**Kick-off: wheeled bomb disposal robot**

Police and army bomb squads ask us for a robot that goes up to a suspect object, looks at it, lifts it or disrupts it, while the operator stays away on a radio link. We need a wheeled bomb disposal robot with an arm, gripper and cameras. We build to order, about 30 a year, usually one for each customer. Each squad brings accessories of its own, so leave a place for a second tool.

What it must do:

- Pass a doorway 700 mm wide and turn round in a corridor 1.2 m wide.
- Drive at 3 km/h or more, and climb stairs of 35 degrees.
- Hold 5 kg at 0.85 m beyond its wheels, ahead and over either side.
- Pick objects up from the floor in front of it, and from a shelf 1.2 m high. The gripper opens to at least 120 mm.
- Show the operator the way ahead and behind, the gripper at work, and the robot from above.
- Weigh no more than 90 kg ready for use, disruptor included.
- Run 3 hours on a charge. The system is 24 V, to suit our chargers, and is charged without opening the robot.
- Work in rain and on muddy ground.

It carries the customer's recoilless disruptor: 2.8 kg, with a clamping diameter of 80 mm over 129 mm, between shoulders of 94 and 106 mm. Its firing leads end in 4 mm plugs. The firing line must stay dead until someone arms it at the robot. One button on the robot must stop all motion, and the arm must not drop when power goes.

Parts and our own labour should stay under 60,000 euros a robot. Squads can't wait weeks for a spare, so our workshop must be able to take any unit out with hand tools. Processes and suppliers are open.

# The design

**Width against stability**

The doorway and the sideways load pull against each other. An arm over the side wants wide wheels, and the door allows 700 mm. Stairs need more than wheels, so I add four tracked flippers, one on each wheel axis. Flippers on axles of their own would lengthen a robot that has to turn in 1.2 m.

With the flippers outboard, the tyres' middles would lie about 190 mm from the robot's middle. With the wheels outboard they lie at 266 mm. I estimate that the full arm over the side brings the centre of mass to 230 mm even with an empty gripper, so the wheels go outside. From the middle outward come hull (to 122 mm), flipper plates (145 to 219) and tyre (222 to 310). The wheel bolts end at 318, so the robot is 636 mm wide.

The wheelbase is 562 mm. One flipper can swing past its neighbour's root with about 90 mm to spare (562 − 330 − 50 − 90.5), but the two on a side can't both point inward. With flippers upright and arm raised, the tyres' corners sweep a circle of 1.04 m.

**Driving and climbing**

I reckon with 79 kg, or 775 N. Scrubbing round on the spot at a friction of 0.7 takes 0.7 × 775 × 0.281 = 152 Nm, which is 40 Nm a side at the wheels. Each side has one 250 W motor, geared 60:1, for 30 Nm rated and 60 peak. At 400 degrees a second a 276 mm tyre makes 3.5 km/h.

The motor units are 226 mm long and won't lie across this hull beside the flipper drives. They lie lengthwise, one front left and one rear right, and a roller chain takes the drive to the other axle. If all 60 Nm went through the chain, it would pull 60 / 0.0244 = 2.5 kN, against 8.9 kN breaking load for 06B.

The axle is 20 mm 42CrMo4. With half the robot on one wheel, its key seat sees 388 N × 96 mm, about 58 MPa. Tripled for the notch, that is 174 MPa against some 450 in bending fatigue for the quenched and tempered steel, which leaves room for kerb shocks.

When all four flippers lift the robot, each needs 775 / 4 × 0.33 = 64 Nm. A strain wave gear would be compact, but its size 25 input bore is 20 mm, and the turning 20 mm axle must pass through the middle. A bronze worm wheel fits round a hollow 7075 sleeve with the axle inside. It costs less too, and there are four. The drive gives 65 Nm rated and 110 peak, and the peak must cover an uneven share. At 30 degrees a second that is 34 W from a 100 W motor, which allows for the worm's losses.

The flipper plates are pocketed 6061. In steel the eight would weigh some 10 kg more and eat the mass margin. The rubber tracks are moulded round an aramid carcass and slide on HDPE strips. A cam at each end of the tip axle tensions them.

**Reaching out without being long**

A fixed boom of full length would carry the 12 kg head half a metre higher whenever the arm is raised to turn. A second folding link would need a joint of well over 100 Nm in mid-arm. I choose a telescope: two aluminium tubes, 70 and 56 mm, each moving 250 mm. The tubes take the bending, so a 50 W motor and a two-stage screw suffice.

At full reach about 150 Nm bears on bushes 144 mm apart. At a friction of 0.15 that resists with some 340 N. I estimate another 200 N for the inner tube; the two screw stages share 780 N from the one motor. Raised, each stage also carries some 17 kg: at the worst angle √(540² + 334²) = 635 N. Drawn tube needs 0.4 mm of play, which lets the gripper droop 2 to 3 mm from the first stage alone.

The turret sits 182 mm behind the hull's middle, so the load ahead hangs less far out. A crossed-roller bearing carries the arm's tilting moment into a ring wall on two bulkheads, past the reducer. On a 10 degree slope the arm asks about 50 Nm of the turret, which gives 87.

At full stroke 5 kg lies 1.67 m from the shoulder and asks 82 Nm. With the arm's own weight I estimate 288. Two size 25 strain wave gears, one in each shoulder drum, share one cross shaft and bear 280 Nm on average and 400 at peak. The motor offers 3.5 × 48/36 × 100 = 467 Nm before losses. A 4 Nm brake on the cross shaft holds 400 Nm at the boom, even with a broken belt.

A worm set won't fit the elbow: its worm would reach 61 mm from the axis, in a drum of 52.5 mm radius. A size 25 strain wave gear goes there, rated 80 Nm for about 61. Pan and wrist pitch take size 17, rated 51 Nm; pitch needs about 31.

The gripper's fingers stay parallel on links, worked by a screw and push rod. They open to 135 mm. At 1,400 N on the rod the fingertips press with about 270 N at the weakest place, before friction. Holding 49 N between two faces then needs a friction of only 0.09.

Camera, gripper and disruptor pitch together, so the zoom camera follows the tool, which is clamped 7 degrees above the camera's line. Other cameras sit at nose, tail, hump and on a folding mast. An open slide on the head takes the customer's second tool.

**Thirty a year**

The cost aim rules out injection moulds for the covers, since few pieces would repay each one. The upper shell is ABS, vacuum-formed over a male tool, while tail, hump and boom covers are sintered PA12. The hull is a bent 5052 pan welded between milled 6061 sides, and its axle bores are cut in line afterwards, because welding pulls them. The boom housing, drums, cheeks and head are milled or turned aluminium. Only the tracks get a closed mould, with 120 a year to pay for it.

One 50 W motor type serves turret, telescope, elbow, pan and pitch, and one driver board design is used five times. Tyres, reducers, worm sets, motors, servo drives and cameras are bought.

**Power, cables and safety**

Two packs of 25.2 V and 20 Ah give 1,008 Wh, or 336 W for three hours. They charge through a tail socket. One 11 mm loom rises through the turret's hollow reducer and loops to the boom. Further leads coil inside the telescope and pass the elbow and the hollow head joints. The loom stops the boom at 3 degrees below level; lower, the belly would kink it.

The stop button opens the contactor, switches off the motor drives' bridges and drops the brakes. An interlock board cuts off the firing line and shorts it unless the arming key is on and the stop button is out.

**Building and servicing**

Cameras and servo drives go into the welded hull first, then worm housings and axles, travel motors, chains, flippers and wheels. Trays and turret follow, then the boom between its cheeks, mast, elbow, head, camera and gripper. Batteries and the hull's covers come last. The shell can't lift off over the arm, so it is open at the tail and slides forward once four studs are out. Most units are screwed in and come out with hand tools. Bonded to the wave generator and the pinion, the shafts of the elbow and roll motors would need heat to free them, so screws hold them. At the elbow an M3 screw draws the wave generator onto the shaft's end; it is reached through the left cheek once the cover there is off. The roll pinion has a hub behind its teeth with an M3 set screw. The wrist's leads are the exception: they are potted into the pitch shaft.

**Check against the brief**

- Doorway: met, 636 mm. Corridor: met, 1.04 m with flippers upright and arm raised.
- Speed: met, 3.5 km/h.
- Stairs: to be tested. The tracks ask about 27 Nm a side, but the wheels stand 47 mm lower and will share the work. On them the climb asks 31 Nm, just over the rated 30, so the motors' heating on a long flight must be worked out, as must tipping backward.
- 5 kg ahead: reach is met, 0.97 m. At 0.85 m the shoulder carries about 269 of its rated 280 Nm, too near for an estimate. Before release this must be worked out from the pieces' masses, and so must tipping, ahead and sideways. At full stroke the joint is 3% over, so full load must shorten the stroke.
- 5 kg over the side: to be tested. I allow half the stroke, which still reaches about 1 m beyond the wheels. A load limiter, still to be added to the computer, must enforce this, and behind the robot let the arm reach out only with the rear flippers down.
- Floor and 1.2 m shelf: met. The gripper can hang 543 mm below the elbow, which stands 436 mm up with the boom level and 1,249 mm at 45 degrees and full stroke. Gripper opening: met, 135 mm.
- Views: to be tested. Five cameras face the right ways, but their fields of view want checking, above all at the gripper.
- Mass: met on paper. I budget 71 kg, but the pieces add up to nearly 79; the first robot gets weighed.
- 24 V and closed charging: met. Three hours: to be tested.
- Rain and mud: to be tested. Only 3 mm separates flipper and tyre, where stones may jam. If they do, longer hubs must widen the gap.
- Stop: met. It halts wheels, flippers and arm, but the mast camera's own small servos don't hang on the motor drives and would stay live. So this camera's 12 V passes through a 2 A relay in the computer that the stop button opens; at 6 W it carries 6 / 12 = 0.5 A. The view from above then goes dark too.
- Firing line and held arm: provided for, to be tested.
- Disruptor: the 80 mm bore fits, but the saddle, 129 mm long, has no play between the shoulders. It must be shortened.
- Second tool: met, on the head's slide; what it may weigh has to be worked out, as it loads the shoulder too. Hand-tool service: missed at the wrist's leads, which are potted into the pitch shaft. Before release, a slit rubber plug must seal the leads instead of resin. How it gets in has to be worked out, since the leads leave the 18 mm bore sideways through a slot only 10.5 mm wide; whether it keeps rain out has to be tested.
- Cost: not costed. Covers without injection moulds, worm-driven flippers and repeated motors and boards serve it, but the parts list has yet to be priced.

One more weak spot: with the elbow turned down and the head panned sideways, the pan joint sees about 55 Nm. That is over its rated 51 but under its 70 peak. The limiter must bar that pose, or a larger reducer go in.

The model doesn't yet have the changes due before release: it still lacks the rubber plug for the wrist's leads, the shorter saddle and the load limiter.

design.py (build123d, millimetres) builds the pieces and their assembly, and ends with product, the parts list, where each made piece names the folder of its shop programs. Part 1 of 6:

FILE: design.py
"""Bomb disposal robot: four tracked flippers, four wheels, turret, telescopic boom, pan and tilt head, gripper."""

import math
from contextlib import contextmanager
from functools import cache

from build123d import *


def polar(radius, angle, about=(0, 0)):
    return about[0] + radius * math.cos(math.radians(angle)), about[1] + radius * math.sin(math.radians(angle))


def bolt_circle(d, count, start=0, about=(0, 0)):
    return [polar(d / 2, start + 360 * k / count, about) for k in range(count)]


def corners(a, b, about=(0, 0)):
    return [(about[0] + i * a, about[1] + j * b) for i in (1, -1) for j in (1, -1)]


PITCH = {2.5: 0.45, 3: 0.5, 4: 0.7, 5: 0.8, 6: 1, 8: 1.25, 10: 1.5}
TAP_DRILL = {2.5: 2.05, 3: 2.5, 4: 3.3, 5: 4.2, 6: 5, 8: 6.8, 10: 8.5}
CLEAR = {2.5: 2.9, 3: 3.4, 4: 4.5, 5: 5.5, 6: 6.6, 8: 9, 10: 11}
LEAD = 0.5  # lead-in chamfer
PLAY = 0.04  # comes off a shaft or spigot that slips into its bore
TIGHT = 0.02  # the seat of a bearing (N7), a key (P9) or a dowel pin is this much under size
JOURNAL = 0.01  # a bearing's journal (k5) is this much over size
NIP = 0.3  # a flange that clamps a bearing's ring stays this far off the face behind it
PACK_LEAD, CONTACTOR_LEAD, HEAVY_LEAD, ARM_LEAD, WRIST_LEAD, LIGHT_LEAD = 5, 6.5, 8, 6.5, 5.5, 4.5  # diameters; their cores are listed with the wiring

# Hull
HULL_END, HULL_SIDE, SEAM, DECK = 347, 122, 208, 305
KEEL = [(HULL_END, SEAM), (HULL_END, 175), (322, 104), (140, 75)]
GUSSET, FLANK_RECESS = [(HULL_END, 147, 3), (335, 140, 11)], [(212, 195, 11), (221, 178, 11), (221, 110, 11)]
PAN_T, PAN_BEND, SIDE_T, SHELL_T = 3, 4, 3, 3.5
GASKET_T, GASKET_GAP = 2, 1.3  # foam, squeezed by 35%
HULL_INSIDE = HULL_SIDE - SIDE_T
RAIL_Y, RAIL_IN, RAIL_Z, SHELF = 112.5, 108, 196, 117
SHELL_FOOT = SEAM + GASKET_GAP
SHELL_SIDE = [(HULL_END + 0.6, SEAM - 10, 0), (HULL_END - 1.5, 237, 10), (249, DECK + 0.6, 14), (-296, DECK + 0.6, 14), (-317, 242, -8), (1.3 - HULL_END, 234, 8), (-HULL_END - 0.6, SEAM - 10, 0)]  # corners and their radii
SHELL_FLANK = [(HULL_SIDE + 0.8, SEAM - 12, 0), (HULL_SIDE - 1, 229, 6), (113, 238, -8), (94, 293, 12), (74, DECK, 14)]
SHELL_FACET = ((346, 106, 237), (322, 113, 239), (262, 76, 297))  # three points of the facet between nose and flank
EYE_Z, EYE_EAR, EYE_THREAD = 209, 17, 20
MICROPHONE_AT, MICROPHONE_D, MICROPHONE_BOLTS = (48, 195), 10, [(8.5, 0), (-8.5, 0)]
STOP_AT, ARMING_AT, SWITCH_AT, CHARGE_AT = (-31, 192), (-55, 196), (52, 196), (28, 192)
STUD_X, STUD_Z, STUD_SEAT, STUD_HOLE = (155, -218), 257, 98, 15
DISC_Z, SPEAKER_X, SPEAKER_Z = 271, -165, 265
SPEAKER_BOLTS = corners(24, 20)
BULKHEAD_X, BULKHEAD_T, BULKHEAD_TOP, BULKHEAD_FOOT = (STUD_X[0], -80, STUD_X[1]), 10, 260, 9
CROSS_T, CROSS_RAIL = 6, (-34, -20, 20, 34)
TRAY_T, TRAY_Z, TRAY_X, TRAY_SIDE, TRAY_BOLTS = 2, 172, (-70, 100), 94, (-55, 15, 85)
BOARD_TRAY_X, BOARD_TRAY_RAIL, BOARD_TRAY_T = 198, 22, 4
BATTERY, BATTERY_X, BATTERY_Y, BATTERY_FOOT, BATTERY_PEGS = (164, 76, 108), 15, 39, 6, corners(68, 28)
COMPUTER_SOCKETS = {1: range(-30, 31, 15), -1: range(-35, 36, 10)}  # front and rear
COMPUTER_BOLTS, SHOE_BOLTS = corners(58, 36), [(x, 16) for x in (-23, -8, 8, 23)]
CARD, CARD_BOLTS, BOARD_T, STANDOFF = (64, 44), corners(28, 18), 1.6, 16
POWER_CARD, POWER_BOLTS = (184, 72), corners(87, 27) + [(9.5, 27), (9.5, -27)]
BRANCH_CARD, BRANCH_BOLTS, BRANCH_AT = (60, 38), corners(26, 9, (0, -6)), (0, -49)
INTERLOCK_CARD = (46, 36)
OUTLET_AMPS = {"front right": 10, "rear right": 35, "head": 25, "boom": 21, "turret": 5, "rear left": 10, "front left": 35}  # peak
OUTLETS, FUSE_OFFSET, BRANCHES = [(x, 4) for x in range(-63, 64, 21)], (-1, -23), [(x, 13.5) for x in (-18, 0, 18)]
BRANCH_FEED, BUS_PLUG, MOTOR_PLUGS = (-9.3, -9), (15, -16.7), [(13.3, 16.7), (-13.3, -16.7)]
POWER_PLUGS = {"left battery": (-29, 26), "right battery": (-48, 26), "to the contactor": (-85, 14), "from the contactor": (-85, -13), "charging socket": (-1.5, 29.5),
               "main switch": (22, 30), "stop button": (36, 30), "contactor coil": (48, 30), "computer": (86, 0)}
INTERLOCK_PLUGS = {"computer": (-8, -14.3), "tool line": (-8, 14.3), "stop button": (12, -14.3), "arming switch": (11, 14.3)}
CAMERA_PLUGS, TOOL_PLUGS = [(7.8, -4.2), (19, -4.2)], [(8, -12.7), (17, -12.7)]  # on the branch board, in and out
SERVO_AT, SERVO_PAD = [(50, 135), (-50, 135)], 111

# Running gear; stations along an axle count from the hull's middle plane
AXLE_X, AXLE_Z, AXLE_D, AXLE_ENDS = 281, 138, 20, (50, 298)
AXLE_KEYS = [(186, 32), (266, 32)]  # middle and length, DIN 6885 6 x 6
AXLE_HEX, SPROCKET_HUB, SPROCKET_SCREW = 17, (35, 64), 61.3
SLEEVE_ENDS, AXLE_BEARING, OUTER_BEARING = (66, 154), 69, 129
DISC_D, DISC_FACES, SPIGOT_D, SPIGOT_END = 166, (134, 144), 68, 111
CARTRIDGE_BOLTS = bolt_circle(82, 6, -30)[:5]
WORM_MODULE, WORM_TEETH, WORM_D, WORM_Y, WORM_RISE, WORM_FACE, WHEEL_SEAT = 2.5, 24, 28, 86, 44.2, 24, 44
WORM_ANGLE = math.degrees(math.asin(WORM_MODULE / WORM_D))
WORM_LEAD = math.pi * WORM_MODULE / math.cos(math.radians(WORM_ANGLE))
WORM_BOX, WORM_HALF, WORM_SEAT, WORM_THREAD, WORM_ROOT_GAP, BACKLASH = 42, 21.5, 27, 18, 1.75, 0.15
WORM_END_BOLTS = corners(16, 16)
HANGER_AT, BEVEL_R, BEVEL_HALF, SHIM_T = (-6, 8), 28, 26, 0.5
HANGER_BOLTS = corners(18, 18, HANGER_AT)
CROSS_CARD, SENSOR_AT, EAR_BOLTS = (-18, -32), (-18, 52), [(18, 0), (-18, 0)]
CHAIN_PITCH, CHAIN_ROLLER, SPROCKET_TEETH, CHAIN_Y = 9.525, 6.35, 16, 56  # ISO 606 06B
CHAIN_PIN = (3.28, 13.5)  # the connecting link stands 3.3 further out, toward the hull's middle
CASE_END, CASE_INSIDE, CASE_T, CASE_NOTCH, CASE_EYE = 229, (-11, 9), 1.6, 45, 190  # the chain guards
SPROCKET_R = CHAIN_PITCH / 2 / math.sin(math.pi / SPROCKET_TEETH)
FLIPPER, FLIPPER_Y, FLIPPER_HALF, PLATE_T, ISLAND = 330, 182, 37, 7, 3.5
FLIPPER_LIFT = {1: 10, -1: 0}  # front, rear
TRACK_MODULE, TRACK_TEETH, ROOT_R, TIP_R = 3, 54, 84, 43.5
TRACK_W, TRACK_T, TRACK_TOOTH, TRACK_RIB, TRACK_RIBS = 59, 3.5, 2.5, 3, 36
TRACK_CORD, HORN, HORN_HALF, TAKE_UP, CAM_D, CAM_T = 1.6, 6.5, 4, 4, 22, 3
CORD_W, CORD_T, SLIDE, SLIDE_AT, GUIDE_FACE = 55, 0.8, (166, 22, 2), (186, 18.8, 3.8), 3.4  # a slide strip's middle: along the run, across it, inside the track
SLEEVE_BOLTS, SLEEVE_HEX, PLATE_HUB, WHEEL_FLATS = bolt_circle(41, 6), 43, (62, 159), 20.2
TYRE_D, TYRE_W, TYRE_Y, LUGS = 276, 88, 266, 13
RIM_D, RIM_LIP, RIM_HALF, RIM_T, HUB_D, RIM_BOLTS, VALVE_Z = 101.6, 124, 30, 3, 44, bolt_circle(62, 4, 45), 14

# Strain wave reducers: case, its length, length over the output, output, its bore, input's bore, pilot, input hub, then the two bolt circles
WAVE = {25: dict(d=85, case=14, face=37, out=58, mouth=24, bore=20, pilot=50, hub=28, case_m=5, case_bolts=bolt_circle(74, 6, 30), out_m=6, out_bolts=bolt_circle(46, 6, 30), wall=6),
        17: dict(d=80, case=22, face=27, out=60, mouth=19, bore=19, pilot=38, hub=25, case_m=3, case_bolts=bolt_circle(72, 8, 22.5), out_m=4, out_bolts=bolt_circle(48, 6, 30), wall=5)}
BIG, SMALL, WAVE_RATIO = WAVE[25], WAVE[17], 100
FLAT_FLANGE, FLAT_BOLT, STOOL, PULLEY_W, BELT_PITCH, BELT_TAKE_UP = 26, 21.5, 21.5, 11, 3, 1.5
PULLEY_GAP, GUARD_D = 6, 18
ELBOW_WEB = (15, 18)  # closes the bore of the elbow's wave generator, at the end of the motor's shaft

# Turret and shoulder
TURRET_X, TURRET_D, TURRET_FACES, TURRET_BELT, BASE_BOLT_Y = -182, 160, (310, 328), 67.3, 52
SLEW, SLEW_Z, SLEW_RING, SLEW_CLAMP, SLEW_BOLTS, TURRET_NECK = (70, 100, 13), 283, 116, 4, bolt_circle(107, 12, 15), 78
SHOULDER = (-106, 436)  # from the turret's axis and the floor
CHEEK_FACES, CHEEK_FOOT, CHEEK_KNEE = (60, 75), 30, 354
CHEEK_BOLTS, CHEEK_DOWELS, CHEEK_BEARING = [(8, 319), (-8, 319)], [(22, 319), (-22, 319)], 54.5
DOWEL_SEAT, DOWEL_SLOT, DOWEL_DEPTH = 10.02, 10.6, 11
DRUM_D, DRUM_BORE, DRUM_END, DRUM_BOLTS, DRUM_COVER_BOLTS = 100, 85.6, 112, bolt_circle(93, 8, 22.5), bolt_circle(86, 3, 0)
TRUNNION_FACE, TRUNNION_HEX, ANTENNA_Y, ANTENNA_FLAT, COAX_R = 66, 34, 98, DRUM_D / 2 - 1, 46.5
TNC_D, TNC_PITCH, TNC_THREAD, JACK_FLANGE, JACK_BOLTS = 11.11, 0.907, (9, 17), (17.5, 2), corners(6.35, 6.35)  # IEC 61169-17, 7/16-28 UNEF
LOOM_D, LOOM_HOLE, JUNCTION_AT, LOOM_RETURN = 11, 14, 40, 254
LOOM_LOOP = [(0, 0, 362), (0, -50, 401), (-5, -117, 408), (34, -129, 426)]  # corners; loop and junction box stay within 139 of the turret's axis, and the flippers pass at 145

# Boom; X runs along it from the shoulder
BOOM_LIFT, BOOM, BOOM_TAIL, BOOM_NOSE, BOOM_HALF, BOOM_TOP = 25, 650, -60, 524, 50, 50
BELLY = [(160, -62, 6), (200, -62, 7), (240, -62, 11), (280, -61, 19), (320, -59, 29), (360, -55, 40), (400, -51, 48), (440, -50, 49)]  # station, depth, corner radius
SADDLES, SADDLE_L, BUSH_D, CAP_SEAT, CAP_TOP = (340, 509), 30, 76, 26, 44
CAP_BOLTS, COVER_BOLTS, BUSH_BOLTS = corners(9, 42), [(0, 29), (0, -29)], [(0, 14), (0, -14)]
MID_TUBE, MID_D, INNER_TUBE, INNER_D, TUBE_WALL, STAGE = (62, 568), 70, (110, 588), 56, 4, 250
COLLAR = (527, 577)
BOOM_KEY, COLLAR_KEY, KEY_L, KEY_W, KEY_H, KEYWAY = 484, 539, 50, 8, 9.2, 2.5
BUSH_L, TUBE_PLAY, WIPER_W, WIPER_SEAT = 62, 0.4, 6, 64  # the play allows for drawn tube, +-0.2 to EN 754, and its anodising
SCRAPER_T, INNER_KEY_TURN, RETAINER_T = 3, -90, 4  # the inner tube's keyway lies on the right
MID_PIN, INNER_PINS, NUT_BOLTS, CABLE_WAYS = 69, (117, 581), bolt_circle(36, 3, 90), [(4.4, -18.4), (-4.4, -18.4)]
SHOULDER_MOTOR, SHOULDER_PLATE, SHOULDER_BOLT = (-23, 91.5), (18, 24), 24.5
CROSS_D, BOOM_INSIDE, BRAKE_L, BRAKE_BOLTS = 17, 37, 28, bolt_circle(45, 6, 30)
SCREW_PLATE, SCREW_BEARING, SCREW_MOTOR, SCREW_LEAD, RETAINER_BOLTS = (40, 46), (43, 54), (-20, 78.5), 3, [(16, 0), (-16, 0)]
BOOM_FLOOR, FLOOR_BOLTS, BRACKET_X, BRACKET_Y = -57, [(47, 31.5), (47, -31.5)], (-51, 31, 132), 42
HUMP_TOP, HUMP_NOSE, HUMP_WALL, HUMP_EYE, HUMP_BOLTS = 140, 182, 3, 116, [(-41, 55.5), (160, 55.5)]
COVER_FOOT, COVER_TOP, COVER_START = BOOM_TOP + GASKET_GAP, 70, HUMP_NOSE + GASKET_GAP
HUMP_CARD, BOOM_STUD, BELLY_BOX, BELLY_BOLTS, BELLY_PLUGS = 146, (160, -18), 58, [(58, 26), (58, -26)], [(280, 30), (280, -30)]
MAST_AT, MAST_Y, MAST_D, MAST_TUBE, MAST_PLATE = (91, 94), 75, 20, (22, 424), (42, 46.5)
MAST_BOLTS, MAST_SEAT, MAST_BLOCK, PIVOT_BOLTS = bolt_circle(42, 3), 430, (62, 22), bolt_circle(38, 4, 45, MAST_AT)
MAST_SHAFT, MAST_SHAFT_END, MAST_FLAT, MAST_SCREW, MAST_SOCKET, HUMP_SLOT = 15, 67, 7, 55, 7, 17

# Elbow and head; the head's pieces count from the pan axis at the elbow's height
ELBOW_D, ELBOW_HALF, ELBOW_FLAT, ELBOW_BLOCK, ELBOW_WALL = 105, 58, 54, 36, (16, 22)
FLANGE_BOLTS, END_BOLTS, CAP_SCREWS = corners(27, 26), bolt_circle(95.5, 6), bolt_circle(95, 4, 45)
FORK_FACES, FORK_ARM, FORK_D, FORK_RING, FORK_COVER, FORK_FLOOR = (59, 89), 71, 104, 17, 4, 4.5
PAN_BACK, BRIDGE_Z, BRIDGE_HALF, BRIDGE_BOLTS = 70, (53, 63), 38, (-28, -14, 28)
PAN_D, PAN_Z, PAN_WEB, PAN_FLAT, PAN_BELT, PAN_CARD = 156, (65, 160), (90, 95), 50, 43.4, (43, 4)
PAN_LID_BOLTS = [(50, 45), (-50, 45), (41, -59), (-41, -59)]
LID_GAP, LID_STOP = 1.45, {3: 5.6, 4: 6.6}  # a lid's gasket as squeezed, and the stops round its screws
ELBOW_LEADS, CHEEK_WAYS, CHEEK_WAY_Y, PAN_WAYS = (ARM_LEAD, LIGHT_LEAD, LIGHT_LEAD), (194, 180, 167), -80, [(-3.5, 0), (3, -3.3), (3, 3.3)]  # head supply, elbow motor, head signals
CLIP_D, CLIP_W, CLIP_T, CLIP_REACH, CLIP_SCREW = 13, 8, 0.8, 11.6, (-12, -28)  # the P-clip that holds these leads under the bridge
CLIP_LEVELS, GROMMET_Z = (45.7, 47.8, 43.3), 71  # the leads' heights in the clip, in the order of their ways through the grommet
TILT_AT, TILT_DOWN, TILT_MOTOR = (212, 104), 20, (-13.9, 120)
ARM_R, ARM_FACES, ARM_WEB, ARM_BLOCK = 43, (53, 106), (80, 85), (-50, 135, 65, 152)
ARM_BOLTS, ARM_CABLE, ARM_CARDS, ARM_POSTS = [(-40, 75), (-9, 75), (21, 75), (21, 142)], (37, 126), [(83, 108.5), (139, 108.5)], 62
ARM_COVER_BOLTS = [(238.5, 130.5), (238.5, 77.5), (-43, 145), (-43, 97)]
SLIDE_BOLTS, SLIDE_Y, SLIDE_Z = corners(28, 37, (100, 108.5)), (110, 118, 138), 110
SPARE_HOLES = [(x, 62) for x in (64, 76, 124, 136)]
FRAME_BOLTS, BUFFER_AT, LEVER_AT = [(80, SLIDE_Z), (125, SLIDE_Z)], [(130, SLIDE_Z + 11), (130, SLIDE_Z - 11)], (135, 128)

# Camera, tool and gripper; X runs along the camera from the pitch axis
CAMERA_Z, CAMERA_D, CAMERA_BORE, CAMERA_TUBE, CAMERA_BOLTS = 12, 92, 82, (-52, 142), bolt_circle(87, 4, 45)
PURGE_SCREWS, CAMERA_COLLAR = [(0, -40), (0, 130)], 44
CAMERA_GROOVE = (79.7, -3.5, -1.4)  # floor and ends of the O-ring's groove in bezel and cap
SHAFT_LEADS = {"motors": (WRIST_LEAD, [(4, 0, 58), (4, 0, 45), (-19, 0, 24.5)]), "camera": (2.5, [(-3, -3.5, 58), (-3, -3, 36), (-19, -2.5, 36)]),
               "tool": (2.5, [(-2, 5, 58), (1, 5.5, 40), (0, 0, 14)])}  # the ways of the leads in the pitch shaft
CAMERA_RELIEF, RELIEF_ENDS, TILT_NECK, CHASSIS_HALF = 88, (-32, 122), 31, 22
CAMERA_BED, TUBE_CABLE, BLOCK_BOLTS, BOX_BOLTS = -16, (-40, 0), [(28, 12), (28, -12)], [(60, 0), (95, 0)]
TILT_SHAFT_D, TILT_KEYS, HUB_FACES, HUB_ANGLES = 22, [(0, 32), (-60, 20)], (-48, -85), (70, 140, 220, 290)
TILT_THREAD, TILT_NUT = 17, -74  # for a KM3 lock nut, M17 x 1
SOCKETS, HUB_SCREW, KNOB_AT = corners(7, 8, (-68, 0)), -64, (40, 24)
TOOL_AT, TOOL_UP, TOOL_D, CLAMP_X, CLAMP_HALF, CLAMP_BOLTS = (-135, 16), 7, 80, (-8, 103), 49, corners(36, 45, (47.5, 0))
ROLL_Z, BOX_X, BOX_WALL, BOX_TOP, BOX_ROOF = -92, (40, 160), 136, 61, 54
BOX_LID_BOLTS, BOX_LEGS, MOTOR_PLATE = [(34, 55), (-34, 55), (25.5, -29), (-25.5, -29)], corners(28, 13), (108, 116)
ROLL_TEETH, ROLL_GEAR, SLIM_BOLTS = (44, 18), (127, 135), bolt_circle(21, 4, 45)  # module 1
ROLL_RISE = sum(ROLL_TEETH) / 2
PINION_HUB, PINION_SCREW = (15, 120), 123.5  # the hub's diameter and start; it is slimmer than the teeth's roots
PALM, PALM_HALF, PALM_T, PALM_BOLTS = 181, 19, 5, [(190, 18), (190, -18)]
DRIVE_PIVOT, GUIDE_OFFSET, LINK, LINK_R, LINK_ANGLE, CRANK_SQUARE = (226, 22), (-12, 17), 60, 5.5, 42, 22
PIN_D, JAW_HALF, PRONG_W, PRONG_BOLTS, HOOK_BOLTS = 5, 21, 12, [(13, 4.3), (57, 3.8)], [(27, 0), (36, 0)]
PIN_SEAT = PIN_D - TIGHT
ROD_GUIDE = (40, PIN_D + 0.2)  # length and width of the slots in which the push rod's cross pin runs

ALU, HARD_ALU, SHEET = "aluminium 6061-T6", "aluminium 7075-T6", "aluminium 5052-H32"
STEEL, STAINLESS, ACETAL, BRONZE = "alloy steel 42CrMo4", "stainless steel 303", "acetal (POM)", "phosphor bronze"
SAND, GOLD, PALE, BRIGHT, BLACK = "#d8bc66 paint", "#b9a970 paint", "#d6d0b0 paint", "aluminium", "#1c1d20 paint"
HARD_BLACK, HARD_GOLD = "#1c1d20 anodised aluminium", "#b9a970 anodised aluminium"

# ---------------------------------------------------------------- features
# Pieces are drawn with X forward, Y to the robot's left and Z up; round ones about Z.
# A feature runs along an axis from lo to hi. Its places are (x, y) along Z, (x, z) along Y and (y, z) along X.
ADD, CUT, KEEP = Mode.ADD, Mode.SUBTRACT, Mode.INTERSECT
CENTRE = [(0, 0)]


def plane(axis, level):
    return {"X": Plane.YZ.offset(level), "Y": Plane.XZ.offset(-level), "Z": Plane.XY.offset(level)}[axis]


def outline(*points):
    """A polygon through (a, b), or (a, b, radius) where the corner is rounded."""
    area = sum(p[0] * q[1] - p[1] * q[0] for p, q in zip(points, points[1:] + points[:1]))
    with BuildSketch() as sketch:
        Polygon(*[p[:2] for p in points[::1 if area > 0 else -1]], align=None)
        for p in points:
            if len(p) > 2 and p[2]:
                fillet(sketch.vertices().sort_by_distance((*p[:2], 0))[0], p[2])
    return sketch.sketch


def symmetric(*half):
    """An outline from its half on one side of the first axis."""
    return outline(*half, *[(p[0], -p[1], *p[2:]) for p in half[::-1] if p[1]])


def upright(*half):
    """An outline from its half on one side of the second axis."""
    return outline(*half, *[(-p[0], *p[1:]) for p in half[::-1] if p[0]])


def oblong(a0, a1, b0, b1, r=0):
    return outline((a0, b0, r), (a1, b0, r), (a1, b1, r), (a0, b1, r))


def discs(d, at=CENTRE):
    with BuildSketch() as sketch:
        with Locations(*at):
            Circle(d / 2)
    return sketch.sketch


def hexagon(flats, start=0):
    return outline(*bolt_circle(flats / math.cos(math.pi / 6), 6, start))


def lever(p, rp, q, rq):
    """Two circles and the tangents between them."""
    way = math.degrees(math.atan2(q[1] - p[1], q[0] - p[0]))
    spread = math.degrees(math.acos((rp - rq) / math.dist(p, q)))
    with BuildSketch() as sketch:
        with BuildLine():
            ThreePointArc(polar(rp, way + spread, p), polar(rp, way + 180, p), polar(rp, way - spread, p))
            Line(polar(rp, way - spread, p), polar(rq, way - spread, q))
            ThreePointArc(polar(rq, way - spread, q), polar(rq, way, q), polar(rq, way + spread, q))
            Line(polar(rq, way + spread, q), polar(rp, way + spread, p))
        make_face()
    return sketch.sketch


def flatted(d, flat):
    """A circle with a flat, that far from its centre on the first axis."""
    with BuildSketch() as sketch:
        Circle(d / 2)
        with Locations((flat + d / 2, 0)):
            Rectangle(d, d, mode=CUT)
    return sketch.sketch


def pad(sketch, lo, hi, axis="Z", mode=ADD):
    way = {"X": (1, 0, 0), "Y": (0, 1, 0), "Z": (0, 0, 1)}[axis]
    return extrude(sketch.moved(plane(axis, min(lo, hi)).location), abs(hi - lo), dir=way, mode=mode)


def pocket(sketch, lo, hi, axis="Z"):
    pad(sketch, lo, hi, axis, CUT)


def boss(d, lo, hi, at=CENTRE, axis="Z"):
    pad(discs(d, at), lo, hi, axis)


def holes(d, lo, hi, at=CENTRE, axis="Z"):
    pocket(discs(d, at), lo, hi, axis)


def tapped(d, mouth, end, at=CENTRE, axis="Z"):
    """Blind threads from mouth to end; the tap drill goes two pitches further."""
    holes(d, mouth, end, at, axis)
    holes(TAP_DRILL[d], end, end + math.copysign(2 * PITCH[d], end - mouth), at, axis)


def lead_in(d, mouth, inward, at=CENTRE, axis="Z", size=LEAD):
    """Chamfers or countersinks the mouths of bores; inward is 1 or -1 along the axis."""
    way = Vector(*[inward * (axis == name) for name in "XYZ"])
    add([Solid.make_cone(d / 2 + size, d / 2, size, Plane(plane(axis, mouth).from_local_coords(p), z_dir=way)) for p in at], mode=CUT)


def turned(*points, mode=ADD):
    """Revolves (diameter, z) about Z. A third number chamfers that corner, or rounds it if negative."""
    with BuildSketch(Plane.XZ) as section:
        Polygon(*[(p[0] / 2, p[1]) for p in points], align=None)
        for d, z, size in [p for p in points if len(p) > 2]:
            corner = section.vertices().sort_by_distance((d / 2, z, 0))[0]
            chamfer(corner, size) if size > 0 else fillet(corner, -size)
    return revolve(section.sketch, Axis.Z, mode=mode)


def rim_edges(part, axis, end):
    """The outer edges of the first (0) or last (-1) flat face along an axis."""
    return part.faces().filter_by(axis).sort_by(axis)[end].outer_wire().edges()


def creases(solid):
    """The edges at which two faces meet at an angle."""
    normals = {}
    for face in solid.faces():
        for edge in face.edges():
            normals.setdefault(edge, []).append(face.normal_at(edge @ 0.5))
    return [edge for edge, pair in normals.items() if pair[0].get_angle(pair[-1]) > 3]


def two_flats(d, flat):
    """A circle with flats that far to each side of the first axis."""
    with BuildSketch() as sketch:
        Circle(d / 2)
        Rectangle(2 * d, 2 * flat, mode=KEEP)
    return sketch.sketch


def slot(length, width, at=(0, 0), angle=0):
    with BuildSketch() as sketch:
        with Locations(at):
            SlotOverall(length, width, rotation=angle)
    return sketch.sketch


def shifted(places, by):
    return [(a + by[0], b + by[1]) for a, b in places]


def tangent(point, centre, r, side):
    """Where a line from the point touches the circle."""
    way = math.degrees(math.atan2(point[1] - centre[1], point[0] - centre[0]))
    return polar(r, way + side * math.degrees(math.acos(r / math.dist(point, centre))), centre)


def beside(line, by):
    """The polyline that runs that far to the left of another."""
    normals = [((p[1] - q[1]) / math.dist(p, q), (q[0] - p[0]) / math.dist(p, q)) for p, q in zip(line, line[1:])]
    out = []
    for p, m, n in zip(line, normals[:1] + normals, normals + normals[-1:]):
        k = by / (1 + m[0] * n[0] + m[1] * n[1])
        out.append((p[0] + k * (m[0] + n[0]), p[1] + k * (m[1] + n[1])))
    return out


def folded(line, t, r):
    """The section of a sheet that lies to the left of the line, with bends of inside radius r."""
    left = [(b[0] - a[0]) * (c[1] - b[1]) > (b[1] - a[1]) * (c[0] - b[0]) for a, b, c in zip(line, line[1:], line[2:])]
    near = [(*p, k) for p, k in zip(line, [0, *[r + t * turn for turn in left], 0])]
    far = [(*p, k) for p, k in zip(beside(line, t), [0, *[r + t * (not turn) for turn in left], 0])]
    return outline(*near, *far[::-1])


KEYS = {8: (2, 1.2, 1.0), 12: (4, 2.5, 1.8), 17: (5, 3, 2.3), 20: (6, 3.5, 2.8), 22: (6, 3.5, 2.8)}  # DIN 6885 by shaft: width, depth in shaft, depth in hub


def key_seat(d, middle, length):
    """P9, so that the key sits tight."""
    width, depth, _ = KEYS[d]
    pocket(slot(length, width - TIGHT, (0, middle), 90), d / 2 - depth, d / 2 + 1, "X")


def keyway(d, lo, hi, axis="Z"):
    width, _, depth = KEYS[d]
    pocket(oblong(0, d / 2 + depth, -width / 2, width / 2), lo, hi, axis)


def countersunk(d, mouth, end, at=CENTRE, axis="Z"):
    """Holes for ISO 10642 screws."""
    holes(CLEAR[d], mouth, end, at, axis)
    lead_in(CLEAR[d], mouth, math.copysign(1, end - mouth), at, axis, (2.24 * d - CLEAR[d]) / 2)


def gear_outline(module, teeth, backlash, helix=0, addendum=1):
    """Involute teeth of 20 degrees; the first points along the first axis."""
    pitch = module * teeth / 2 / math.cos(math.radians(helix))
    pressure = math.atan(math.tan(math.radians(20)) / math.cos(math.radians(helix)))
    base, root, tip = pitch * math.cos(pressure), pitch - 1.25 * module, pitch + addendum * module

    def half(r):
        angle = math.acos(min(base / r, 1))
        return math.degrees(math.pi / 2 / teeth - backlash / 2 / pitch + math.tan(pressure) - pressure - math.tan(angle) + angle)

    radii = (max(base, root), (max(base, root) + tip) / 2, tip)
    with BuildLine() as tooth:
        for side in (-1, 1):
            ThreePointArc(*[polar(r, side * half(r)) for r in radii])
            if base > root:
                Line(polar(root, side * half(root)), polar(base, side * half(root)))
        Line(polar(tip, -half(tip)), polar(tip, half(tip)))
        Line(polar(root, half(root)), polar(root, 360 / teeth - half(root)))
    with BuildSketch() as sketch:
        add(Face(Wire([edge.rotate(Axis.Z, 360 * k / teeth) for k in range(teeth) for edge in tooth.edges()])))
    return sketch.sketch


# ---------------------------------------------------------------- the list of pieces
pieces = {}


def listed(entry):
    def register(function):
        pieces[function.__name__[5:].replace("_", " ").capitalize()] = entry(function.__name__[5:])
        return cache(function)
    return register


def made(material, finish, **more):
    return listed(lambda folder: {"folder": folder, "material": material, "finish": finish, **more})


def bought(what, grams, finish="steel", **more):
    return listed(lambda folder: {"bought": what, "grams": grams, "finish": finish, **more})


def threads(d, mouth, end, at=CENTRE, axis="Z", male=False, pitch=None):
    return [{"male": male, "d": d, "pitch": pitch or PITCH[d], "from": list(plane(axis, mouth).from_local_coords(p)), "to": list(plane(axis, end).from_local_coords(p))} for p in at]


# ---------------------------------------------------------------- standard parts
CAP_HEAD = {2.5: (4.5, 2), 3: (5.5, 2.5), 4: (7, 3), 5: (8.5, 4), 6: (10, 5), 8: (13, 6)}  # ISO 4762: head, key
BEARINGS = {6802: (15, 24, 5), 6803: (17, 26, 5), 6804: (20, 32, 7), 6808: (40, 52, 7), 6809: (45, 58, 7), 6812: (60, 78, 10), 6816: (80, 100, 10),
            "30.8": (8, 22, 11), 3804: (20, 32, 10), 3805: (25, 37, 10), 7202: (15, 35, 11), "RB7013": SLEW}
SEALED, DOUBLE_ROW = "sealed ball bearing", "sealed double-row angular-contact ball bearing"
BEARING_KINDS = {6808: (SEALED, 36), 6809: (SEALED, 36), 6812: (SEALED, 104), 6816: (SEALED, 152), "30.8": (DOUBLE_ROW, 20), 3804: (DOUBLE_ROW, 24), 3805: (DOUBLE_ROW, 32),
                 7202: ("40 degree angular-contact ball bearing", 46), "RB7013": ("sealed crossed-roller bearing", 350)}  # and grams
CIRCLIPS = {20: (19, 24.2, 1.2), 25: (23.9, 30, 1.2), 45: (42.5, 51.5, 1.75)}  # DIN 471: groove, outside, thickness


def make_screw(d, length):
    head, key = CAP_HEAD[d]
    with BuildPart() as part:
        turned((0, -length), (d, -length), (d, 0), (head, 0), (head, d), (0, d))
        pocket(hexagon(key), d / 2, d)
    return part.part


def make_sunk_screw(d, length):
    with BuildPart() as part:
        turned((0, -length), (d, -length), (d, -0.62 * d), (2.24 * d, 0), (0, 0))
        pocket(hexagon(0.63 * d), -d / 2, 0)
    return part.part


def make_set_screw(d, length):
    with BuildPart() as part:
        boss(d, -length, 0)
        pocket(hexagon(d / 2), -d / 2, 0)
    return part.part


def make_pin(d, length):
    with BuildPart() as part:
        turned((0, 0), (d, 0, 0.4), (d, length, 0.4), (0, length))
    return part.part


def make_key(width, length):
    with BuildPart() as part:
        pad(slot(length - 0.1, width, angle=90), 0, width, "X")
    return part.part


def make_circlip(d):
    groove, outside, t = CIRCLIPS[d]
    lug = 2 + d / 12
    eyes = [polar((groove + lug) / 2, 90 + side * 380 / d) for side in (1, -1)]
    with BuildPart() as part:
        boss(outside, 0, t)
        boss(lug + 1, 0, t, eyes)
        holes(2, 0, t, eyes)
        holes(groove, 0, t)
        pocket(oblong(-1.5, 1.5, 0, outside), 0, t)
    return part.part


def make_ring(code, inner):
    d, outside, width = BEARINGS[code]
    race, gap = (d + (share + 0.12 * (d >= 40)) * (outside - d) for share in (0.32, 0.36))
    with BuildPart() as part:
        if inner:
            turned((d, 0), (race, 0), (race, width), (d, width))
        else:
            turned((gap, 0), (outside, 0, 0.3), (outside, width, 0.3), (gap, width))
    return part.part


def lip_seal(d, outside):
    with BuildPart() as part:
        turned((d - 0.8, 0.5), (d + 2, 0.5), (d + 4, 3.5), (outside - 3, 3.5), (outside - 3, 0), (outside + 0.3, 0, 0.3), (outside + 0.3, 5), (d + 2, 5), (d - 0.8, 1.5))
    return part.part


@bought("shaft seal 50 x 62 x 5, NBR", 8, "black rubber", material="rubber NBR")
def make_sleeve_seal():
    return lip_seal(50, 62)


@bought("V-ring seal 78, NBR", 10, "black rubber", material="rubber NBR")
def make_turret_seal():
    with BuildPart() as part:
        turned(*[(TURRET_NECK + over, z) for over, z in ((-1.5, 2), (8, 2), (16, -0.6), (19, -0.6), (11, 3), (11, 5), (-1.5, 5))])
    return part.part


def wiper(d, outside):
    with BuildPart() as part:
        turned((d + 1, 0), (outside + 0.2, 0, 0.3), (outside + 0.2, WIPER_W), (d + 3, WIPER_W), (d - 0.8, WIPER_W), (d - 0.8, WIPER_W - 1), (d + 1, WIPER_W - 3))
    return part.part


@bought("rod wiper 70 x 76 x 6, NBR", 4, "black rubber", material="rubber NBR")
def make_boom_wiper():
    return wiper(MID_D, BUSH_D)


@bought("rod wiper 56 x 64 x 6, NBR", 4, "black rubber", material="rubber NBR")
def make_collar_wiper():
    return wiper(INNER_D, WIPER_SEAT)


@listed(lambda folder: {"bought": f"ORING {TILT_NECK}x1.5"})
def make_shaft_ring():
    with BuildPart() as part:
        Torus(TILT_NECK / 2 + 0.75, 0.75)
    return part.part


@listed(lambda folder: {"bought": "ORING 79x1.5"})
def make_camera_ring():
    with BuildPart() as part:  # stretched into its groove, and squeezed by 23%
        Torus((CAMERA_GROOVE[0] + CAMERA_BORE) / 4, 0.75)
    return part.part


@bought("hexagon standoff M3 x 16, male and female", 3, "brass", threads=threads(3, 0, -5, male=True) + threads(3, STANDOFF, STANDOFF - 8))
def make_standoff():
    with BuildPart() as part:
        pad(hexagon(5.5), 0, STANDOFF)
        boss(3, -5, 0)
        holes(3, STANDOFF - 8, STANDOFF)
    return part.part


@bought("lock nut KM3, M17 x 1, with locking insert", 13, threads=threads(TILT_THREAD, 0, 5, pitch=1))
def make_lock_nut():
    with BuildPart() as part:
        turned((TILT_THREAD, 0), (28, 0), (28, 5, 1), (TILT_THREAD, 5))
        for turn in range(0, 360, 90):
            pocket(oblong(12, 15, -2, 2).moved(Rot(Z=turn)), 0, 5)
    return part.part


@listed(lambda folder: {"bought": "ISO4035 M8"})
def make_thin_nut():
    with BuildPart() as part:
        pad(hexagon(13), 0, 4)
        holes(8, 0, 4)
    return part.part


# ---------------------------------------------------------------- reducers, motors and belts
WAVE_NAME = {25: "strain wave reducer set size 25, 100:1, high-torque cup type, 85 x 37, with input bearing and without output bearing",
             17: "strain wave reducer size 17, 100:1, high-torque hollow-shaft type, 80 x 27, with crossed-roller output bearing"}


def wave_case(unit):
    with BuildPart() as part:
        turned((unit["hub"] + 0.1, -3), (unit["pilot"] - PLAY, -3, 0.3), (unit["pilot"] - PLAY, 0), (unit["d"] - PLAY, 0, LEAD), (unit["d"] - PLAY, unit["case"], LEAD),
               (unit["out"] + 0.06, unit["case"]), (unit["out"] + 0.06, 4), (unit["hub"] + 0.1, 4))
        holes(unit["case_m"], 0, 12, unit["case_bolts"])
    return part.part


def wave_output(unit):
    with BuildPart() as part:
        turned((unit["out"] - 3, 4.1), (unit["out"] - PLAY, 4.1), (unit["out"] - PLAY, unit["face"], LEAD), (unit["mouth"], unit["face"], LEAD), (unit["mouth"], 14), (unit["out"] - 3, 14))
        holes(unit["out_m"], unit["face"] - 12, unit["face"], unit["out_bolts"])
    return part.part


def wave_generator(unit, shaft=None):
    """With a long hollow hub for a pulley, or a short one keyed to a shaft."""
    end, bore = (-1, shaft) if shaft else (-unit["wall"] - PULLEY_GAP - PULLEY_W, unit["bore"])
    with BuildPart() as part:
        turned((bore, end, LEAD), (unit["hub"], end, LEAD), (unit["hub"], 4.1), (unit["out"] - 3.1, 4.1), (unit["out"] - 3.1, 13.9), (bore, 13.9, LEAD))
        if shaft:
            keyway(shaft, end, 14)
    return part.part


@bought(WAVE_NAME[25], 320, threads=threads(5, 0, 12, BIG["case_bolts"]))
def make_large_reducer_case():
    return wave_case(BIG)


@bought(WAVE_NAME[25], 170, threads=threads(6, BIG["face"], BIG["face"] - 12, BIG["out_bolts"]))
def make_large_flexspline():
    return wave_output(BIG)


@bought(WAVE_NAME[25], 150)
def make_turret_wave_generator():
    return wave_generator(BIG)


@bought(WAVE_NAME[25], 120)
def make_shoulder_wave_generator():
    return wave_generator(BIG, 12)


@bought(WAVE_NAME[25], 120)
def make_elbow_wave_generator():
    """A screw through the web in front of its bore holds it on the end of the motor's shaft."""
    web, face = ELBOW_WEB
    with BuildPart() as part:
        add(wave_generator(BIG, 8))
        turned((10.4, 13), (16, 13), (16, face, LEAD), (CLEAR[3], face), (CLEAR[3], web), (10.4, web))  # the keyway runs out behind the web
    return part.part


@bought(WAVE_NAME[17], 300, threads=threads(3, 0, 12, SMALL["case_bolts"]))
def make_small_reducer_case():
    return wave_case(SMALL)


@bought(WAVE_NAME[17], 240, threads=threads(4, SMALL["face"], SMALL["face"] - 12, SMALL["out_bolts"]))
def make_small_flexspline():
    return wave_output(SMALL)


@bought(WAVE_NAME[17], 90)
def make_small_wave_generator():
    return wave_generator(SMALL)


def flat_motor(d, length, flange, bolt, m, shaft=8, bore=0):
    with BuildPart() as part:
        pad(oblong(-flange, flange, -flange, flange, 4.5), -4, 0)
        turned((0, -length), (d - 6, -length, 1), (d - 6, 9 - length), (d, 9 - length, 1), (d, -4), (22 - PLAY, -4), (22 - PLAY, 2, 0.3), (0, 2))
        holes(shaft + 0.1, -12, 2)
        for at in corners(bolt, bolt):  # the motor slides on its screws to tension a belt
            pocket(slot(CLEAR[m] + 2 * BELT_TAKE_UP, CLEAR[m], at), -4, 0)
        for side in (1, -1):
            pocket(oblong(side * (d / 2 - 8), side * d / 2, -4, 4), -length, 7 - length)  # keyed sockets
        if bore:
            holes(bore, -length, 0)
    return part.part


def keyed_shaft(end=21, d=8):
    with BuildPart() as part:
        turned((0, -11.9), (d, -11.9), (d, end, LEAD), (0, end))
        pad(slot(10, 2 - PLAY, (0, end - 7), 90), 3, 4.8, "X")
    return part.part


FLAT_MOTOR = "pancake brushless gear motor 24 V 50 W, one 10:1 planetary stage inside the stator, 1.2 N m at 360 rpm, with thin brake, multi-turn encoder and an M3 thread in the shaft's end"
LIFT_MOTOR = "pancake brushless gear motor 24 V 150 W, one 10:1 planetary stage inside the stator, 3.5 N m at 320 rpm, with thin brake and multi-turn encoder"
MAST_MOTOR = "flat brushless gear motor 24 V 12 W, self-locking gearbox 900:1, with 10 N m slip clutch, hollow shaft and encoder"


@bought(FLAT_MOTOR, 270, "blackened steel")
def make_joint_motor():
    return flat_motor(46, 42, FLAT_FLANGE, FLAT_BOLT, 3)


@bought(FLAT_MOTOR, 13, threads=threads(3, 21, 14))
def make_joint_motor_shaft():
    with BuildPart() as part:
        add(keyed_shaft())
        tapped(3, 21, 14)
    return part.part


@bought(LIFT_MOTOR, 700, "blackened steel")
def make_shoulder_motor():
    return flat_motor(56, 62, 30, SHOULDER_BOLT, 4)


@bought(LIFT_MOTOR, 12)
def make_shoulder_motor_shaft():
    return keyed_shaft(19)


@bought(MAST_MOTOR, 200, "blackened steel")
def make_mast_motor():
    return flat_motor(42, 38, FLAT_FLANGE, FLAT_BOLT, 3, MAST_SHAFT, 4)


@bought(MAST_MOTOR, 10)
def make_mast_motor_shaft():
    end = MAST_SHAFT_END - MAST_PLATE[0]
    with BuildPart() as part:
        turned((4, -11.9), (MAST_SHAFT - 0.02, -11.9), (MAST_SHAFT - 0.02, end, LEAD), (4, end, 1))
        pocket(oblong(-8, -MAST_FLAT, -5, 5), 9, 17)
    return part.part


def pulley_r(teeth):
    return teeth * BELT_PITCH / 2 / math.pi - 0.38


def belt_pulley(teeth, bore, flanged=False):
    """Only a motor's pulley has flanges, so that the belt slips onto the other."""
    d = 2 * pulley_r(teeth)
    with BuildPart() as part:
        turned((bore, 0), (d, 0), (d, PULLEY_W), (bore, PULLEY_W))
        holes(1.8, 0, PULLEY_W, bolt_circle(d - 0.5, teeth))
        for z in (0, PULLEY_W - 0.8) if flanged else ():
            turned((bore, z), (d + 4, z), (d + 4, z + 0.8), (bore, z + 0.8))
        holes(3, -d, 0, [(0, PULLEY_W / 2)], "X")
        if bore in (8, CROSS_D):
            keyway(bore, 0, PULLEY_W)
    return part.part


def bought_pulley(teeth, bore, kind="plain"):
    return bought(f"{kind} GT3 3MGT pulley, {teeth} teeth, bore {bore}", 15, "aluminium", threads=threads(3, -pulley_r(teeth), -bore / 2, [(0, PULLEY_W / 2)], "X"))


@bought_pulley(30, 8, "flanged")
def make_motor_pulley():
    return belt_pulley(30, 8, True)


@bought_pulley(36, 8, "flanged")
def make_lift_pulley():
    return belt_pulley(36, 8, True)


@bought_pulley(30, 8)
def make_screw_pulley():
    return belt_pulley(30, 8)


@bought_pulley(36, 25)
def make_head_pulley():
    return belt_pulley(36, 25)


@bought_pulley(40, 28)
def make_turret_pulley():
    return belt_pulley(40, 28)


@bought_pulley(48, CROSS_D)
def make_shoulder_pulley():
    return belt_pulley(48, CROSS_D)

def belt(teeth, span, small=30):
    with BuildPart() as part:
        pad(lever((0, 0), pulley_r(teeth) + 1.3, (span, 0), pulley_r(small) + 1.3), 1, PULLEY_W - 1)
        pocket(lever((0, 0), pulley_r(teeth), (span, 0), pulley_r(small)), 0, PULLEY_W)
    return part.part


def bought_belt(length):
    return bought(f"toothed belt GT3 {length}-3MGT-9", length // 40, "black rubber", material="rubber CR")


@bought_belt(240)
def make_turret_belt():
    return belt(40, TURRET_BELT)


@bought_belt(315)
def make_shoulder_belt():
    return belt(48, math.hypot(*SHOULDER_MOTOR), 36)


@bought_belt(252)
def make_telescope_belt():
    return belt(30, math.hypot(*SCREW_MOTOR))


@bought_belt(186)
def make_pan_belt():
    return belt(36, PAN_BELT)


@bought_belt(552)
def make_pitch_belt():
    return belt(36, math.dist(TILT_AT, TILT_MOTOR))


@made(ALU, BRIGHT)
def make_motor_stool():
    """Lifts a motor clear of its belt, which leaves by the open side."""
    with BuildPart() as part:
        pad(oblong(-FLAT_FLANGE, FLAT_FLANGE, -FLAT_FLANGE, FLAT_FLANGE, 4.5), 0, STOOL)
        pocket(slot(76, 36, (-20, 0)), 0, STOOL)
        holes(CLEAR[3], 0, STOOL, corners(FLAT_BOLT, FLAT_BOLT))
    return part.part


# ---------------------------------------------------------------- electrics
def card(size, bolts, *pegs):
    """pegs: the diameter and places of the holes that locate plugs and fuse holders."""
    with BuildPart() as part:
        pad(oblong(-size[0] / 2, size[0] / 2, -size[1] / 2, size[1] / 2), 0, BOARD_T)
        holes(3.2, 0, BOARD_T, bolts)
        for d, at in pegs:
            holes(d, 0, BOARD_T, at)
    return part.part


def micro_fit(columns, at, side=1):
    return 1.02, [p for end in (1, -1) for p in shifted(at, (end * 1.5 * (columns + 1), -2 * side))]  # Molex Micro-Fit 3.0


def mega_fit(at, across=False):
    return 1.8, shifted(at, (-4.8, 11) if across else (11, -4.8))  # Molex Mega-Fit, eight ways


@made("FR4", "green plastic")
def make_driver_board():
    return card(CARD, CARD_BOLTS, micro_fit(4, [BUS_PLUG]), micro_fit(5, MOTOR_PLUGS[:1], -1), micro_fit(5, MOTOR_PLUGS[1:]))  # two brushless axes on the CAN bus


@made("FR4", "green plastic")
def make_power_board():
    return card(POWER_CARD, POWER_BOLTS, mega_fit(OUTLETS, True), (2.4, shifted(OUTLETS, FUSE_OFFSET)))  # fused outlets and the stop circuit


@made("FR4", "green plastic")
def make_branch_board():
    return card(BRANCH_CARD, BRANCH_BOLTS, mega_fit([BRANCH_FEED]), micro_fit(4, BRANCHES, -1))  # the head's fuses, and the sockets of the zoom camera and the tool line


@made("FR4", "green plastic")
def make_interlock_board():
    return card(INTERLOCK_CARD, EAR_BOLTS)  # cuts the tool line off and shorts it, unless the arming key is on and the stop button out


@bought("two-axis brushless servo drive 24 V, 2 x 15 A, 30 A peak, CANopen, with brake outputs and a safe-torque-off input that also drops them", 70, "black paint")
def make_servo_drive():
    with BuildPart() as part:
        pad(oblong(-CARD[0] / 2, CARD[0] / 2, -CARD[1] / 2, CARD[1] / 2, 3), 0, 2)
        pad(oblong(-23, 23, -21, 21, 2), 2, 13)
        holes(CLEAR[3], 0, 2, CARD_BOLTS)
        for side in (1, -1):
            pocket(oblong(-18, 18, side * 13, side * 21), 5, 13)  # sockets
    return part.part


@bought("vehicle computer with radio modem, five-input video combiner, interlocked tool output and a 2 A relay that cuts the mast camera's 12 V when the stop line drops, 24 V 25 W", 450, "black paint", threads=threads(3, 0, -8, COMPUTER_BOLTS))
def make_computer():
    with BuildPart() as part:
        pad(oblong(-64, 64, -42, 42, 4), -42, 0)
        holes(3, -8, 0, COMPUTER_BOLTS)
        for y in range(-32, 33, 8):
            pocket(oblong(-64, 64, y - 2, y + 2), -42, -36)
        for end, row in COMPUTER_SOCKETS.items():
            holes(7, end * 61, end * 64, [(y, -10) for y in row], "X")
    return part.part


@bought("DC contactor 80 A, coil 24 V 2 W", 130, "black plastic")
def make_contactor():
    with BuildPart() as part:
        pad(oblong(-23, 23, -5, 38, 3), 0, 3)
        pad(oblong(-18, 18, 5, 38, 4), 3, 30)
        boss(7, 30, 35, [(-9, 22), (9, 22)])
        holes(CLEAR[3], 0, 3, EAR_BOLTS)
    return part.part


@bought("lithium-ion battery pack 25.2 V 20 Ah, with protection circuit, thermistor, 60 A fuse and enable input", 2400, "dark grey plastic")
def make_battery():
    length, width, height = BATTERY
    with BuildPart() as part:
        pad(oblong(-width / 2, width / 2, BATTERY_FOOT, BATTERY_FOOT + height, 4), -length / 2, length / 2, "X")
        boss(11, 0, BATTERY_FOOT, BATTERY_PEGS)
        boss(6.6, -TRAY_T, 0, BATTERY_PEGS)
        pad(oblong(-10, 10, 70, 82, 2), length / 2, length / 2 + 8, "X")  # keyed power socket
    return part.part


@bought("bullet camera 12 V 2 W, M20 body, with lamp ring", 45, "black plastic", threads=threads(EYE_THREAD, 0, -14, male=True, pitch=1))
def make_driving_camera():
    with BuildPart() as part:
        turned((0, -18), (18, -18), (18, -14), (EYE_THREAD, -14), (EYE_THREAD, 0), (36, 0), (36, 5, 1), (31, 5), (31, 3.5), (15, 3.5), (14, 5), (9, 5), (8, 4), (0, 4))
        boss(3, 3.5, 4.6, bolt_circle(24, 10))
    return part.part


@bought("camera lock nut M20 x 1", 6, "brass", threads=threads(EYE_THREAD, 0, 4, pitch=1))
def make_camera_nut():
    with BuildPart() as part:
        pad(hexagon(25), 0, 4)
        holes(EYE_THREAD, 0, 4)
    return part.part


@bought("sealed electret microphone on a flange", 4, "black plastic", threads=threads(2.5, 0, -4, MICROPHONE_BOLTS))
def make_microphone():
    with BuildPart() as part:
        turned((0, -7), (MICROPHONE_D - 0.3, -7), (MICROPHONE_D - 0.3, PAN_T + 1, LEAD), (0, PAN_T + 1))
        pad(slot(24, 13), -4, 0)
        holes(2.5, -4, 0, MICROPHONE_BOLTS)
    return part.part


@bought("latching stop button 12 mm, two normally closed contacts, 24 V 2 A", 15, "red plastic", threads=threads(12, 0, -14, male=True, pitch=1))
def make_stop_button():
    with BuildPart() as part:
        turned((0, -18), (12, -18, LEAD), (12, 0), (17, 0), (17, 4), (10, 4), (10, 8), (22, 8), (22, 15, -4), (0, 15))
    return part.part


def key_switch():
    with BuildPart() as part:
        turned((0, -18), (12, -18, LEAD), (12, 0), (17, 0), (17, 3, 1), (0, 3))
        pocket(oblong(-0.7, 0.7, -3, 3), -6, 3)
    return part.part


@bought("sealed two-pole key switch 12 mm, 24 V 1 A", 15, "stainless steel", threads=threads(12, 0, -14, male=True, pitch=1))
def make_main_switch():
    return key_switch()


@bought("sealed key switch 12 mm, 24 V 1 A, whose own key comes out only when it is off", 15, "stainless steel", threads=threads(12, 0, -14, male=True, pitch=1))
def make_arming_switch():
    return key_switch()


@bought("sealed charging socket M12, 12 A, with pilot contact and screw cap", 20, "stainless steel", threads=threads(12, 0, -14, male=True, pitch=1))
def make_charging_socket():
    with BuildPart() as part:
        turned((0, -18), (12, -18, LEAD), (12, 0), (17, 0), (17, 3), (13, 3), (13, 4), (16, 4), (16, 14, 1), (0, 14))
    return part.part


@bought("two-axis inclination sensor 24 V, CANopen", 40, "black plastic")
def make_tilt_sensor():
    with BuildPart() as part:
        pad(oblong(-23, 23, -12, 12, 3), 0, 3)
        pad(oblong(-13, 13, -12, 12, 2), 3, 16)
        holes(CLEAR[3], 0, 3, EAR_BOLTS)
        holes(8, -12, -8, [(0, 9)], "Y")  # keyed socket
    return part.part


@bought("panel nut M12 x 1", 3, "brass", threads=threads(12, 0, 4, pitch=1))
def make_button_nut():
    with BuildPart() as part:
        pad(hexagon(16), 0, 4)
        holes(12, 0, 4)
    return part.part


def grommet(cable, hole, wall):
    """Drawn as it sits, stretched round its cable."""
    with BuildPart() as part:
        turned((cable, -wall), (hole + 0.3, -wall, 0.3), (hole + 0.3, 0), (hole + 2, 0), (hole + 2, 1.5, LEAD), (cable, 1.5))
    return part.part


def bought_grommet(cable, hole):
    return bought(f"watertight strain-relief grommet {cable} in {hole}", 1, "black rubber", material="rubber EPDM")


@bought_grommet(LIGHT_LEAD, 7.5)
def make_signal_grommet():
    return grommet(LIGHT_LEAD, 7.5, 3)


@bought_grommet(WRIST_LEAD, 9)
def make_small_grommet():
    return grommet(WRIST_LEAD, 9, 5)


@bought_grommet(ARM_LEAD, 9.5)
def make_supply_grommet():
    return grommet(ARM_LEAD, 9.5, 3)


@bought_grommet(LOOM_D, LOOM_HOLE)
def make_large_grommet():
    return grommet(LOOM_D, LOOM_HOLE, 4)


@bought("three-hole cable grommet insert 16, for 6.5 and 2 x 4.5", 2, "black rubber", material="rubber EPDM")
def make_bridge_grommet():
    with BuildPart() as part:
        turned((0, -5), (GUARD_D - 1.7, -5), (GUARD_D - 1.7, 6, LEAD), (0, 6))
        for d, at in zip(ELBOW_LEADS, PAN_WAYS):
            holes(d, -5, 6, [at])
    return part.part


@bought("plastic-coated steel P-clip 13 x 8, for M3", 3, "black plastic", material="stainless steel 304")
def make_cable_clip():
    loop = [(CLIP_REACH, CLIP_D / 2 + CLIP_T)]
    with BuildPart() as part:
        pad(oblong(-CLIP_W / 2, CLIP_REACH, -CLIP_W / 2, CLIP_W / 2), 0, 2 * CLIP_T)
        boss(CLIP_D + 2 * CLIP_T, -CLIP_W / 2, CLIP_W / 2, loop, "Y")
        holes(CLIP_D, -CLIP_W / 2, CLIP_W / 2, loop, "Y")
        holes(CLEAR[3], 0, 2 * CLIP_T)
    return part.part


@bought("cable sleeve grommet 14 in 17", 1, "black rubber", material="rubber EPDM")
def make_loom_grommet():
    with BuildPart() as part:
        turned((14.4, -4, LEAD), (17.3, -4, LEAD), (17.3, 0), (14.4, 0, LEAD))
    return part.part


@bought("flat satellite antenna, 88 mm, 5 V", 70, "#2c323c plastic")
def make_nose_disc():
    with BuildPart() as part:
        turned((0, -9), (15.8, -9), (15.8, 0), (88, 0), (88, 1.5), (80, 4), (0, 4))
    return part.part


@bought("waterproof loudspeaker 8 ohm 3 W", 60, "black plastic", threads=threads(3, 0, -5, SPEAKER_BOLTS))
def make_loudspeaker():
    with BuildPart() as part:
        pad(oblong(-28, 28, -23.5, 23.5, 4), -5, 0)
        turned((0, -12), (24, -12), (24, -9), (42, -5), (0, -5))
        lead_in(32, 0, -1, size=6)
        holes(3, -5, 0, SPEAKER_BOLTS)
    return part.part


@bought("sealed right-angle TNC flange jack, 50 ohm, with PTFE insulator, crimped to its RG316 lead", 14, "nickel", threads=threads(TNC_D, *TNC_THREAD, male=True, pitch=TNC_PITCH))
def make_antenna_jack():
    """Its body earths the lead's screen to the drum; the insulated contact in its middle feeds the whip."""
    (side, t), (start, end) = JACK_FLANGE, TNC_THREAD
    with BuildPart() as part:
        pad(oblong(-side / 2, side / 2, -side / 2, side / 2, 2), 0, t)
        turned((0, -5.3), (6.4, -5.3, LEAD), (6.4, t), (9.6, t), (9.6, start - 2), (TNC_D, start - 2), (TNC_D, end, LEAD), (8.3, end), (8.3, end - 5), (4.7, end - 5), (4.7, end - 1), (1.4, end - 1), (1.4, start), (0, start))
        boss(3.4, -5.5, 0, [(0, COAX_R - ANTENNA_FLAT)], "Y")  # the crimp ferrule
        holes(CLEAR[2.5], 0, t, JACK_BOLTS)
    return part.part


@bought("flexible whip antenna with TNC plug, 50 ohm", 90, "black plastic", threads=threads(TNC_D, *TNC_THREAD, pitch=TNC_PITCH))
def make_antenna():
    start, end = TNC_THREAD
    with BuildPart() as part:
        turned((0, start), (14, start), (14, 24), (21, 24, 1), (21, 160, 2), (16, 160), (16, 212), (14.5, 213), (14, 340, -2), (0, 340))
        pad(hexagon(16), 12, 21)
        turned((0, start), (TNC_D, start), (TNC_D, end), (1.4, end), (1.4, start + 2), (0, start + 2), mode=CUT)  # the plug's thread and pin
    return part.part


# ---------------------------------------------------------------- hull
PAN_LINE = [(-x, z) for x, z in KEEL] + KEEL[::-1]
TRAY_LINE = [(-SHELF, SEAM), (-TRAY_SIDE, SEAM), (-TRAY_SIDE, TRAY_Z), (TRAY_SIDE, TRAY_Z), (TRAY_SIDE, SEAM), (SHELF, SEAM)]
STRAP_Z, STRAP_SIDE, STRAP_HALF = TRAY_Z + TRAY_T + BATTERY_FOOT + BATTERY[2] + 2, BATTERY_Y + BATTERY[1] / 2 + 0.5, 15
STRAP_LINE = [(-SHELF, SEAM + TRAY_T), (-STRAP_SIDE, SEAM + TRAY_T), (-STRAP_SIDE, STRAP_Z), (STRAP_SIDE, STRAP_Z), (STRAP_SIDE, SEAM + TRAY_T), (SHELF, SEAM + TRAY_T)]
RAIL_X = [*BULKHEAD_X, *TRAY_BOLTS, BOARD_TRAY_X - BOARD_TRAY_RAIL, BOARD_TRAY_X + BOARD_TRAY_RAIL, *[end * AXLE_X + x for end in (1, -1) for x in CROSS_RAIL]]
TRAY_SHOE_BOLTS = [(x, side * (CHAIN_Y + y)) for side in (1, -1) for x, y in SHOE_BOLTS]
AXLES = [(AXLE_X, AXLE_Z), (-AXLE_X, AXLE_Z)]


def on_rails(*stations):
    return [(x, side * RAIL_Y) for x in stations for side in (1, -1)]
